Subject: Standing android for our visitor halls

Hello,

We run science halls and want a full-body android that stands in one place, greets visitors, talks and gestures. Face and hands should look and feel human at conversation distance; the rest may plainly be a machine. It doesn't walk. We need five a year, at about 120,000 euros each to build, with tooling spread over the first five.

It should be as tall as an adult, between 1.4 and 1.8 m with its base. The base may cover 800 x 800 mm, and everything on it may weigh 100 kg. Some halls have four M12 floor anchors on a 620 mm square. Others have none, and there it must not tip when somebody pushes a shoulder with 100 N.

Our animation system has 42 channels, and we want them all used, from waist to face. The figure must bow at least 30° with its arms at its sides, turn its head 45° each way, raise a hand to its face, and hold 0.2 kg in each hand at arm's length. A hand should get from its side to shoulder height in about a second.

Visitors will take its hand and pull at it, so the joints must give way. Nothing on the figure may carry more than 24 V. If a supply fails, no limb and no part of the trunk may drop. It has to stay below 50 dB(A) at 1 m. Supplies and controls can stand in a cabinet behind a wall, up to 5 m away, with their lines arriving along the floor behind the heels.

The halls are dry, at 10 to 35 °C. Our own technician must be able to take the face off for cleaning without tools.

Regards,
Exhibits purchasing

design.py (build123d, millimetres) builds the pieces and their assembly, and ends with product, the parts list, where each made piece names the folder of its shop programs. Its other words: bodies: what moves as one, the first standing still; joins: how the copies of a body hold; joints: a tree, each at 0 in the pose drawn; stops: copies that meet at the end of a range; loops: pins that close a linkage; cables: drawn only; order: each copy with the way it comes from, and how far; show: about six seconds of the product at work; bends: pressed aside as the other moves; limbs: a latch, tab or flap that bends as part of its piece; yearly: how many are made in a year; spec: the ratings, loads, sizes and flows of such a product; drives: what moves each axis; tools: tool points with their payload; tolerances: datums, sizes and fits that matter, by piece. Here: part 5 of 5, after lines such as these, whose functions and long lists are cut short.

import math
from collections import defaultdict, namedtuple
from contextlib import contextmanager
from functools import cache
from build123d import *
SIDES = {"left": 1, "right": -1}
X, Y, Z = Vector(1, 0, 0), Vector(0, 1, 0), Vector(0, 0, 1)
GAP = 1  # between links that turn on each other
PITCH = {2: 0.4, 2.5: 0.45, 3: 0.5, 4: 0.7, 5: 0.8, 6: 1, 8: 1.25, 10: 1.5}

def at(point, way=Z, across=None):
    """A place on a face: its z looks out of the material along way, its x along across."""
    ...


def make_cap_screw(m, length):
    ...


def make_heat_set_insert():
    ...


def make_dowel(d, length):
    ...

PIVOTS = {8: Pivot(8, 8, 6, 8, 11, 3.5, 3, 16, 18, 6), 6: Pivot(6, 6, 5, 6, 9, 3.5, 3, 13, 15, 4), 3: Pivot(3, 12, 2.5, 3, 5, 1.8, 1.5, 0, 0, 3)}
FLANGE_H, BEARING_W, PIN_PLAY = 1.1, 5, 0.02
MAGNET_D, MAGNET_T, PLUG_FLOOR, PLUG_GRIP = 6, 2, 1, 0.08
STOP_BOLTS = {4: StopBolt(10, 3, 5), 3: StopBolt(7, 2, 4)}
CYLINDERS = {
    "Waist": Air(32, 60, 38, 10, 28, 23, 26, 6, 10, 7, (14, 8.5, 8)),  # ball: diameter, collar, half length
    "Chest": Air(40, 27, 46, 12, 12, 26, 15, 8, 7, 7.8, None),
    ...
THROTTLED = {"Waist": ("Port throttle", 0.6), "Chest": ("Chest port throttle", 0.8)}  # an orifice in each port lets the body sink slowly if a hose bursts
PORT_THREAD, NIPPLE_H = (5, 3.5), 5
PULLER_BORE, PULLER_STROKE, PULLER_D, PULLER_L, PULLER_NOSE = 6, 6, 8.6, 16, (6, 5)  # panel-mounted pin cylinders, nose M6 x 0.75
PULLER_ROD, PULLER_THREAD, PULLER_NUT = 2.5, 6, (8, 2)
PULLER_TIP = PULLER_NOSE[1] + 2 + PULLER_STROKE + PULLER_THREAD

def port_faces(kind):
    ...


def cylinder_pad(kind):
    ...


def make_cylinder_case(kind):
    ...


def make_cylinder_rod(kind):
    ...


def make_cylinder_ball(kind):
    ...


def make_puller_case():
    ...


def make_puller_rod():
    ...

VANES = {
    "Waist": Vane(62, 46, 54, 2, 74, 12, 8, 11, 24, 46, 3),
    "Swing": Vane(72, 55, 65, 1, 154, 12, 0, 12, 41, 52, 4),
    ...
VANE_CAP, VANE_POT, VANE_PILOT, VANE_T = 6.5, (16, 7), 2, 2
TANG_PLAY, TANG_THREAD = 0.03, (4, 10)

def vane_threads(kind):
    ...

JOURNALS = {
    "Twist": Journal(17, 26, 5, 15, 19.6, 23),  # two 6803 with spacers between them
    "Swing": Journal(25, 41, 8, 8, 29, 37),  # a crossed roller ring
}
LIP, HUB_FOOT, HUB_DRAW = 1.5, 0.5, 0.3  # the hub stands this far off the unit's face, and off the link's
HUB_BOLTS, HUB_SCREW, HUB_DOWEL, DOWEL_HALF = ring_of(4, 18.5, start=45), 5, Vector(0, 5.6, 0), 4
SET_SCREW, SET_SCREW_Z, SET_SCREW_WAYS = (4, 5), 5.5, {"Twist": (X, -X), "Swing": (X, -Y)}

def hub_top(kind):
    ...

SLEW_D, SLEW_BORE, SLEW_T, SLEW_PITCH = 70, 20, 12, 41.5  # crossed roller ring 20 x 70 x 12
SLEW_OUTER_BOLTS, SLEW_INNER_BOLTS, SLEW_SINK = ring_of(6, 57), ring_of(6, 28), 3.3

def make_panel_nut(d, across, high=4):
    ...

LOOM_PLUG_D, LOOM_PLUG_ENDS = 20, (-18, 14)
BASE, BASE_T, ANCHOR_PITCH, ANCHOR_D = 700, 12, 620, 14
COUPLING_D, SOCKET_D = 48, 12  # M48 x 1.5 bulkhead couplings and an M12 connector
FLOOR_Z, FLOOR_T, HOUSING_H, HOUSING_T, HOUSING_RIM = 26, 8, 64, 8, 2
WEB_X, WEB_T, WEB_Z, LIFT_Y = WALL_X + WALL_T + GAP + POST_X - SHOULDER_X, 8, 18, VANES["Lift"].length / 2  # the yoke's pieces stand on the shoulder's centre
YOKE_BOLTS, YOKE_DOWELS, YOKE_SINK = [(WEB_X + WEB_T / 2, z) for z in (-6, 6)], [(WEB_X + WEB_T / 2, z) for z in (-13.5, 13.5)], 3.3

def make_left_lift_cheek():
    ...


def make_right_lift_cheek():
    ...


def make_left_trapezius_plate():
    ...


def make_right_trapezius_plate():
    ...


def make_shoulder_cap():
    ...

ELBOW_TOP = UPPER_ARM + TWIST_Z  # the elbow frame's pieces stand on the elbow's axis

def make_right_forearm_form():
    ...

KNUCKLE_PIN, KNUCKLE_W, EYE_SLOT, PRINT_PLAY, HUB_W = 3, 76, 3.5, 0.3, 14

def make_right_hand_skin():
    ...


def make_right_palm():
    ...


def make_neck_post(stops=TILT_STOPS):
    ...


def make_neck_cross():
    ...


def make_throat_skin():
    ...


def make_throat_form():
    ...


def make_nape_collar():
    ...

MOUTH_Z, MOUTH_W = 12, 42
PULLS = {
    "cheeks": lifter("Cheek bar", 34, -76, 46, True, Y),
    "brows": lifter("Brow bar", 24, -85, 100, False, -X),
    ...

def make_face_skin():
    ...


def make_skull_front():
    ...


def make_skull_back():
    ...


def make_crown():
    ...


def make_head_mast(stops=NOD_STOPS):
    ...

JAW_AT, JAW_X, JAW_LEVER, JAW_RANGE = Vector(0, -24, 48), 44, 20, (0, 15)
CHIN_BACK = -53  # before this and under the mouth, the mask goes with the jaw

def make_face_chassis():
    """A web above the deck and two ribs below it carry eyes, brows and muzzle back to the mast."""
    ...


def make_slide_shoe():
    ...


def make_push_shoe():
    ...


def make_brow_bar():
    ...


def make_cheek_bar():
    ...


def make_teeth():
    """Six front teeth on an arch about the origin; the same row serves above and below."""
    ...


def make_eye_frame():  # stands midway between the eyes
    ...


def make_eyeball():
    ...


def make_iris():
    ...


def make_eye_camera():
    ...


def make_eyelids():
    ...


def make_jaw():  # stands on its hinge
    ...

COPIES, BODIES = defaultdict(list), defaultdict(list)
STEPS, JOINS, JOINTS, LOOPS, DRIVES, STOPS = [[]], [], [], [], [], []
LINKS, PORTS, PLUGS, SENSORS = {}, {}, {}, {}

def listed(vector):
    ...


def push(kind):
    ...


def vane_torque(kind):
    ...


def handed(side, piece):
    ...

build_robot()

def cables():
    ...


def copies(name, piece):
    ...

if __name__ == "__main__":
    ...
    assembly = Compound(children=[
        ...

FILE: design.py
        *copies("Left lift cheek", make_left_lift_cheek()),  # Left lift cheek
        *copies("Left trapezius plate", make_left_trapezius_plate()),  # Left trapezius plate
        *copies("Shoulder cap", make_shoulder_cap()),  # Shoulder cap
        *copies("Right forearm form", make_right_forearm_form()),  # Right forearm form
        *copies("Right palm", make_right_palm()),  # Right palm
        *copies("Right hand skin", make_right_hand_skin()),  # Right hand skin
        *copies("Right lift cheek", make_right_lift_cheek()),  # Right lift cheek
        *copies("Right trapezius plate", make_right_trapezius_plate()),  # Right trapezius plate
        *copies("Neck post", make_neck_post()),  # Neck post
        *copies("Neck cross", make_neck_cross()),  # Neck cross
        *copies("Head mast", make_head_mast()),  # Head mast
        *copies("Neck cylinder", make_cylinder_case("Neck")),  # Neck cylinder
        *copies("Neck cylinder rod", make_cylinder_rod("Neck")),  # Neck cylinder rod
        *copies("Neck cylinder ball", make_cylinder_ball("Neck")),  # Neck cylinder ball
        *copies("Cap screw M4x20", make_cap_screw(4, 20)),  # Cap screw M4x20
        *copies("Throat form", make_throat_form()),  # Throat form
        *copies("Throat skin", make_throat_skin()),  # Throat skin
        *copies("Face chassis", make_face_chassis()),  # Face chassis
        *copies("Heat-set insert", make_heat_set_insert()),  # Heat-set insert
        *copies("Skin cylinder", make_puller_case()),  # Skin cylinder
        *copies("Skin cylinder rod", make_puller_rod()),  # Skin cylinder rod
        *copies("Skin cylinder nut", make_panel_nut(PULLER_NOSE[0], *PULLER_NUT)),  # Skin cylinder nut
        *copies("Slide shoe", make_slide_shoe()),  # Slide shoe
        *copies("Push shoe", make_push_shoe()),  # Push shoe
        *copies("Brow bar", make_brow_bar()),  # Brow bar
        *copies("Cheek bar", make_cheek_bar()),  # Cheek bar
        *copies("Teeth", make_teeth()),  # Teeth
        *copies("Jaw", make_jaw()),  # Jaw
        *copies("Dowel 3x12", make_dowel(3, 12)),  # Dowel 3x12
        *copies("Dowel 2x8", make_dowel(2, 8)),  # Dowel 2x8
        *copies("Eye frame", make_eye_frame()),  # Eye frame
        *copies("Eyeball", make_eyeball()),  # Eyeball
        *copies("Iris", make_iris()),  # Iris
        *copies("Dowel 2x20", make_dowel(2, 20)),  # Dowel 2x20
        *copies("Eye cylinder", make_cylinder_case("Eye")),  # Eye cylinder
        *copies("Eye cylinder rod", make_cylinder_rod("Eye")),  # Eye cylinder rod
        *copies("Eye camera", make_eye_camera()),  # Eye camera
        *copies("Eyelids", make_eyelids()),  # Eyelids
        *copies("Cap screw M3x20", make_cap_screw(3, 20)),  # Cap screw M3x20
        *copies("Nape collar", make_nape_collar()),  # Nape collar
        *copies("Skull front", make_skull_front()),  # Skull front
        *copies("Skull back", make_skull_back()),  # Skull back
        *copies("Crown", make_crown()),  # Crown
        *copies("Face skin", make_face_skin()),  # Face skin
    ])


# ---------------------------------------------------------------- what the pieces are
SILVER, GREY, DARK, FLESH = "#939094 paint", "#67656b paint", "#34353b paint", "#c9a898 plastic"
ALUMINIUM, STEEL = "aluminium 6061-T6", "mild steel S235"
MADE = {
    (STEEL, "black paint"): ["Base plate", "Connector panel", "Foot plate", "Shin column", "Thigh column", "Hip flange", "Knee cheek", "Pelvis beam"],
    (ALUMINIUM, "#4a4b52 anodised aluminium"): [
        "Pelvis block", "Waist fork", "Waist housing", "Spine bracket", "Lower deck", "Top deck", "Chest frame", "Bend lug", "Girdle post", "Shrug spacer", "Shoulder wall",
        "Shoulder yoke", "Arm saddle", "Elbow frame", "Elbow lug", "Forearm spine", "Wrist yoke", "Neck post", "Head mast"],
    (ALUMINIUM, "#8b8c90 anodised aluminium"): ["Pivot disc", "Pelvis yoke", "Shoulder cheek", "Left lift cheek", "Right lift cheek", "Twist cup"],
    (ALUMINIUM, "aluminium"): ["Pelvis column"],
    ("stainless steel 303", "stainless steel"): ["Waist cross", "Neck cross", "Shrug axle", "Twist hub", "Swing hub", "Inner race spacer", "Outer race spacer"],
    ("steel C45", "blackened steel"): ["Shrug pin"],
    ("brass C360", "brass"): ["Wrist cross"],
    ("PA12", SILVER): [
        "Shin strip", "Crest plate", "Belly plate", "Arm sleeve", "Nape collar", *[handed(side, piece) for side in SIDES for piece in ("thigh plate", "collar plate", "sliver plate", "trapezius plate")]],
    ("PA12", GREY): [
        "Toe shell", "Heel shell", "Knee cap", "Outer calf plate", "Inner calf plate", "Outer thigh plate", "Inner thigh plate", "Sternum plate", "Back plate", "Shoulder cap",
        *[handed(side, piece) for side in SIDES for piece in ("shin shell", "calf shell", "thigh shell", "hamstring shell", "hip plate", "seat plate", "lower fin", "upper fin", "breast plate")]],
    ("PA12", DARK): ["Crotch cover", "Waist cover", "Chest carrier", "Skull front", "Skull back", "Marker foot", "Cord grip", "Pelvis comb", "Left chest comb", "Right chest comb", "Arm clip"],
    ("PA12", "#c9a898 paint"): ["Finger bone", "Little finger bone", "Left palm", "Right palm", "Eyelids"],
    ("PA12", "grey plastic"): ["Left forearm form", "Right forearm form", "Throat form", "Face chassis", "Eye frame", "Jaw", "Slide shoe", "Push shoe", "Brow bar", "Cheek bar", "Magnet plug"],
    ("PA12", "white paint"): ["Eyeball"],
    ("resin", "white plastic"): ["Teeth"],
    ("resin", "#1a120e plastic"): ["Iris"],
    ("resin", "clear"): ["Crown"],
    ("silicone", FLESH): ["Face skin", "Throat skin", "Forearm skin", "Left hand skin", "Right hand skin", "Finger skin", "Little finger skin"],
    ("FR4", "green"): ["Sensor board"],
}


def thread(male, m, start, end, pitch=None):
    return {"male": male, "d": m, "pitch": pitch or PITCH[m], "from": listed(start), "to": listed(end)}


def bought(name, material, finish, grams, *threads):
    return {"bought": name, "material": material, "finish": finish, "grams": grams, **({"threads": list(threads)} if threads else {})}


def bought_pieces():
    standards = {"Cap screw": "ISO4762", "Button screw": "ISO7380", "Set screw": "ISO4026", "Tapping screw": "TAPPING", "Dowel": "ISO2338"}
    pieces = {name: {"bought": f"{standards[kind]} {size}"} for name in COPIES for kind, _, size in [name.rpartition(" ")] if kind in standards}
    for d, length in ((2, 48), (KNUCKLE_PIN, KNUCKLE_W)):  # longer than dowels are sold
        pieces[f"Dowel {d}x{length}"] = bought(f"hardened ground pin {d} x {length}, cut from an ejector pin", "tool steel", "ground steel", round(0.0062 * d * d * length, 1))
    for size, p in PIVOTS.items():
        pieces[f"Shoulder screw {size}"] = bought(f"low-head shoulder screw {p.d} x {p.length}, M{p.m}", "alloy steel 12.9", "blackened steel", {8: 7, 6: 3.7, 3: 1}[size],
                                                  thread(True, p.m, (0, 0, 0), (0, 0, -p.thread)))
    for size in (8, 6):
        pieces[f"Pivot shim {size}"] = bought(f"shoulder-lengthening shim {PIVOTS[size].m} x {size}, from a set of 0.02 to 0.3", "stainless steel", "stainless steel", {8: 0.02, 6: 0.007}[size])
    for m, b in STOP_BOLTS.items():
        pieces[f"Stop bolt M{m}"] = bought(f"stop bolt M{m} x {b.thread}, head {b.head}, with a hard urethane face", "steel", "black plastic", {4: 1.8, 3: 0.6}[m], thread(True, m, (0, 0, 0), (0, 0, -b.thread)))
    for name, orifice in THROTTLED.values():
        pieces[name] = bought(f"barbed hose nipple M5 with a {orifice} mm orifice", "brass", "nickel", 1.4, thread(True, PORT_THREAD[0], (0, 0, 0), -Z * PORT_THREAD[1]))
    for name, sold, grams in (("F688", "flanged ball bearing F688-2Z, 8 x 16 x 5", (2.7, 1.8)), ("F686", "flanged ball bearing F686-2Z, 6 x 13 x 5", (1.9, 1.1)),
                              ("17", "thin section bearing 6803-2Z, 17 x 26 x 5", (4.5, 3.5)), ("25", "crossed roller bearing 25 x 41 x 8, split inner ring, 3.83 kN", (28, 22))):
        for ring, weight in zip(("outer", "inner"), grams):
            pieces[f"Bearing {name} {ring} ring"] = bought(sold, "bearing steel", "ground steel", weight)
    for kind, grams in {"Waist": (270, 88), "Chest": (270, 95), "Shrug": (150, 60), "Girdle": (115, 45), "Elbow": (84, 27), "Neck": (48, 20), "Wrist": (14, 7), "Finger": (9, 3),
                        "Eye": (4, 1.5)}.items():
        c = CYLINDERS[kind]
        sold = f"low-friction air cylinder {c.bore} x {c.stroke}, made to order with {'ball ' * bool(c.ball)}eyes{' and magnetic piston' * bool(cylinder_pad(kind))}, {push(kind):.0f} N at 6 bar"
        tappings = [thread(False, PORT_THREAD[0], face.position, (face * Pos(0, 0, -PORT_THREAD[1] - 1.5)).position) for face in port_faces(kind) if kind in THROTTLED]
        pieces[f"{kind} cylinder"] = bought(sold, "aluminium", "#55565c anodised aluminium", grams[0], *tappings)
        pieces[f"{kind} cylinder rod"] = bought(sold, "stainless steel", "stainless steel", grams[1])
        if c.ball:
            pieces[f"{kind} cylinder ball"] = bought(sold, "bearing steel", "chrome", round(c.ball[0] ** 3 / 300, 1))
    for kind, grams in {"Waist": (300, 55), "Swing": (420, 60), "Lift": (350, 58), "Twist": (110, 22), "Forearm": (105, 20)}.items():
        v = VANES[kind]
        sold = f"{('single', 'double')[v.vanes - 1]}-vane rotary air actuator {v.d} x {v.length}, stops set to {v.travel} degrees{' with potentiometer' * (kind != 'Lift')}, {vane_torque(kind):.1f} N m at 6 bar"
        pieces[f"{kind} vane case"] = bought(sold, "aluminium", "#6c6d73 anodised aluminium", grams[0],
                                             *[thread(False, m, place.position, (place * Pos(0, 0, -depth)).position) for place, m, depth in vane_threads(kind)])
        pieces[f"{kind} vane rotor"] = bought(sold, "stainless steel", "stainless steel", grams[1], *[thread(False, TANG_THREAD[0], Z * v.reach, Z * (v.reach - TANG_THREAD[1]))] * (kind == "Waist"))
    slew, puller = "bolted crossed roller bearing 20 x 70 x 12, static 8.35 kN", "pin air cylinder 6 x 6 with magnetic piston, 14 N at 6 bar"
    return pieces | {
        "Slewing ring outer": bought(slew, "bearing steel", "ground steel", 205),
        "Slewing ring inner": bought(slew, "bearing steel", "ground steel", 85, *[thread(False, 3, (x, y, SLEW_T), (x, y, 0)) for x, y, _ in SLEW_INNER_BOLTS]),
        "Waist bush": bought("flanged composite bush 8 x 10 x 7.5, flange 15", "mild steel strip with sintered bronze and PTFE lining", "tin-plated steel", 2.33),
        "Skin cylinder": bought(puller, "brass", "nickel", 5, thread(True, PULLER_NOSE[0], (0, 0, 0), Z * PULLER_NOSE[1], 0.75)),
        "Skin cylinder rod": bought(puller, "stainless steel", "stainless steel", 1.4, thread(True, PULLER_ROD, Z * (PULLER_TIP - PULLER_THREAD), Z * PULLER_TIP, -PITCH[PULLER_ROD])),
        "Skin cylinder nut": bought("panel nut M6 x 0.75", "brass", "nickel", 0.5, thread(False, PULLER_NOSE[0], Z * PULLER_NUT[1], (0, 0, 0), 0.75)),
        "Angle sensor": bought("flanged Hall angle sensor 20 mm, 5 V, 8 mA, output 0.5 to 4.5 V", "PBT-GF30", "black plastic", 5),
        "Sensor magnet": {"bought": f"MAGNET {MAGNET_D}x{MAGNET_T}"},  # magnetised across its diameter
        "Stroke sensor": bought("potted Hall stroke sensor for magnetic pistons, 5 V, 8 mA, output 0.5 to 4.5 V", "PBT-GF30", "black plastic", 0.2),
        "Loom coupling": bought("miniature multi-tube bulkhead air coupling, 19 ways, M20", "aluminium", "aluminium", 26, thread(True, LOOM_PLUG_D, (0, 0, 0), Z * LOOM_PLUG_ENDS[0], 1)),
        "Loom coupling nut": bought("panel nut M20 x 1", "brass", "nickel", 3.7, thread(False, LOOM_PLUG_D, (0, 0, 3), (0, 0, 0), 1)),
        "Air coupling": bought("multi-tube bulkhead air coupling, 42 ways, M48", "aluminium", "aluminium", 150, thread(True, COUPLING_D, (0, 0, 0), (0, 0, -14), 1.5)),
        "Coupling nut": bought("panel nut M48 x 1.5", "brass", "nickel", 27, thread(False, COUPLING_D, (0, 0, 4), (0, 0, 0), 1.5)),
        "Signal socket": bought("circular connector M12 A, 12 pins, panel, 30 V, 1.5 A", "brass", "nickel", 14, thread(True, SOCKET_D, (0, 0, 0), (0, 0, -10), 1)),
        "Socket nut": bought("panel nut M12 x 1", "brass", "nickel", 4, thread(False, SOCKET_D, (0, 0, 4), (0, 0, 0), 1)),
        "Loudspeaker": bought("mylar voice driver 36, 8 ohm, 0.5 W", "steel", "black plastic", 9),
        "Board spacer": bought("aluminium round spacer M3 x 5, plain, outside 6", "aluminium", "aluminium", 0.3),
        "Heat-set insert": {"bought": "INSERT M3x4"},
        "Marker ball": bought("reflective motion-capture marker 14 mm on a stud", "ABS", "grey plastic", 1.5),
        "Eye camera": bought("USB endoscope camera module 5 mm, 5 V", "ABS", "black plastic", 0.4),
    }


DOWEL_POSITION = 0.02  # the diameter of the zone in which a dowel's hole lies
SLOT_PLACE, TANG_PLACE, DEPTH_PLACE = 0.01, 0.03, 0.02  # plus or minus: the bracket's slot, the flats as they are ordered, and the faces along the rotor's axis


def tolerances():
    """What is held closer than the general tolerance: dowels that share a joint with another close fit, and the faces that place the waist unit's rotor."""
    def drawing(features, *datums):
        return {"general": "ISO 2768-mK", "features": features} | ({"datums": [listed(p) for p in datums]} if datums else {})

    def located(*points):
        return [{"at": listed(p), "size": "H7", "position": DOWEL_POSITION} for p in points]

    def placed(band, *points):
        return [{"at": listed(p), "place": band} for p in points]

    def collar(place, *dowels):
        seat, register, *pins = [(place * Pos(p)).position for p in ((ring, 0, GAP + LIP), (j.bore / 2, 0, GAP), *[p - Z for p in dowels])]
        return drawing(located(register, *pins), seat, register)

    j, v = JOURNALS["Twist"], VANES["Waist"]
    ring, journal, floor = (j.bore + j.shoulder) / 4, (0, (PIN_PLAY / 2 - j.bore) / 2, SET_SCREW_Z), v.reach - SLEW_T - HOUSING_T
    hub = [{"at": listed(journal), "size": "h6", "position": DOWEL_POSITION}, *located(HUB_DOWEL + Z * (hub_top("Twist") - 1))]
    return {
        "Twist hub": drawing(hub, (ring, 0, VANE_PILOT), journal),
        "Elbow frame": collar(at((0, 0, ELBOW_TOP - GAP)), -HUB_DOWEL),
        "Forearm spine": collar(at((0, 0, -GAP)), -HUB_DOWEL, HUB_DOWEL),
        "Neck post": collar(at((0, 0, GAP), -Z, Y), -HUB_DOWEL),
        **{name: drawing(located(*[(x, way - LIFT_Y - GAP, z) for x, z in YOKE_DOWELS])) for name, way in (("Shoulder yoke", 1), ("Left lift cheek", -1), ("Right lift cheek", -1))},
        "Spine bracket": drawing(placed(SLOT_PLACE, *[(s * v.flats / 2, 0, floor - 1) for s in (1, -1)]) + placed(DEPTH_PLACE, (0, v.flats / 2, floor)), (0, SLEW_BORE / 2 + 1, 0)),
        "Waist housing": drawing(placed(DEPTH_PLACE, (0, v.circle / 2, HOUSING_H - HOUSING_T)), (0, SLEW_D / 2 - 1, HOUSING_H)),
        "Waist vane rotor": drawing(placed(TANG_PLACE, *[(s * (v.flats - TANG_PLAY) / 2, 0, v.reach - 1) for s in (1, -1)])),
    }


product = {
    "name": "Standing full-body android",
    "yearly": 5,
    "pieces": {name: {"folder": name.lower().replace(" ", "_"), "material": material, "finish": finish} for (material, finish), names in MADE.items() for name in names} | bought_pieces(),
    "bodies": dict(BODIES),
    "joins": JOINS,
    "joints": JOINTS,
    "stops": STOPS,
    "tolerances": tolerances(),
    "loops": LOOPS,
    "limbs": [{"name": "chin", "of": "Face skin-1", "box": [[-50, -120, -30], [50, CHIN_BACK, MOUTH_Z]], "at": listed(JAW_AT), "axis": [1, 0, 0], "range": list(JAW_RANGE)}],
    "bends": [["Face skin-1", mover] for mover in ("Cheek bar-1", "Brow bar-1", "Slide shoe-1", "Jaw-1")],
    "drives": DRIVES,
    "tools": [{"on": handed(side, "palm") + "-1", "at": listed(LINKS[side + " wrist side link"].point((-15, 0, -60))), "payload_kg": 0.2} for side in SIDES],
    # Supplies, all from the valve rack, which is a cabinet of its own:
    #   air, 6 bar: 42 five-way proportional valves, two hoses to each cylinder and vane unit, 42 through each coupling
    #     pilot check valves shut both hoses of waist, chest, shoulders, arms, wrists and neck when the main line is vented, so nothing drops; a hand bleed lets them down onto their stops
    #   24 V, 0.15 A, fused 0.5 A: M12 socket, pins 1 and 2, up the left leg and on through the bus cable to the pelvis, chest and head boards
    #   5 V, 0.2 A of 1 A: a step-down converter on each board, for its controller and up to 24 sensors (Hall, 8 mA; the vane units' potentiometers, 0.5 mA)
    # Inputs and outputs:
    #   pelvis board, plug a: waist lean, bow and turn, chest bend
    #   chest board, plug a: eight axes of the right arm; plug c: eight of the left; plug b: three more of each arm, neck turn and tilt
    #   head board, plug a: neck nod, jaw, left eye, lids, four skin pulls; plug b: right eye, eye tilt, four skin pulls
    #   RS-485, pins 3 and 4: the three boards, read 100 times a second; the bus ends at the head board, whose second bus plug stays free
    #   loudspeaker, pins 5 and 6, from the rack's 0.5 W amplifier, and eye camera, pins 7 to 10, USB at 5 V: one cable up the right leg
    #   a broken sensor wire reads under 0.25 V or over 4.75 V, and trips the stop like the button; each sensor's zero is taught against its joint's stop
    #   stop button: at the rack; its safety relay cuts the valves' 24 V and vents the main line
    # A lead of several cores is drawn as one cable. From fork to fork the sensors' leads run inside the looms
    "cables": cables(),
    "order": STEPS[0],
    "spec": {"grams": 84000, "volts": 24, "watts": 4, "size": [BASE, None, 1610]},
    "show": [
        {"move": {drive_["joint"]: 0 for drive_ in DRIVES} | {"left lift": 12, "left elbow": 15}, "seconds": 0.4},
        {"move": {"waist turn": 18, "neck turn": 25, "neck tilt": -6, "left eye": 15, "right eye": 15, "left swing": 45, "left lift": 25, "left elbow": 80, "left shrug": 5, "left reach": 6,
                  "left turn": -50, "left index": -18, "left fingers": -18, "brows": 4, "right elbow": -15}, "seconds": 1.5},
        {"move": {"left twist": 25, "left wrist side": 12, "left wrist flex": -10, "jaw": 10, "chin": 10, "lids": 40, "cheeks": 5, "left mouth corner": 5, "right mouth corner": 5, "waist lean": -4}, "seconds": 0.7},
        {"move": {"left twist": -20, "left wrist side": -12, "jaw": 2, "chin": 2, "lids": 0, "left pucker": 4, "right pucker": 4, "upper lip": 3, "lower lip": 3}, "seconds": 0.7},
        {"move": {"waist turn": -15, "waist lean": 0, "neck turn": -28, "neck tilt": 6, "left eye": -15, "right eye": -15, "left swing": 20, "left lift": 12, "left twist": 0, "left elbow": 40,
                  "left turn": 0, "left shrug": 0, "left reach": 0, "left wrist side": 0, "left wrist flex": 0, "right reach": 8, "right shrug": 4, "right swing": 28, "right lift": 18,
                  "right twist": 20, "right elbow": -25, "right turn": 10, "right wrist flex": -10, "right wrist side": 8, "right index": 30, "right fingers": 40, "jaw": 9, "chin": 9,
                  "left pucker": 0, "right pucker": 0, "upper lip": 0, "lower lip": 0}, "seconds": 1.5},
        {"move": {"jaw": 0, "chin": 0} | dict.fromkeys(PULLS, 0), "seconds": 0.3},
        {"move": {"waist turn": 0, "waist bow": 16, "chest bend": 8, "neck turn": 0, "neck tilt": 0, "neck nod": 14, "eye tilt": -12, "left eye": 0, "right eye": 0, "right reach": 0,
                  "right shrug": 0, "right swing": 0, "right twist": 0, "right elbow": 20}, "seconds": 1.3},
        {"move": {"waist bow": 0, "chest bend": 0, "neck nod": 0, "eye tilt": 0}, "seconds": 1},
    ],
}
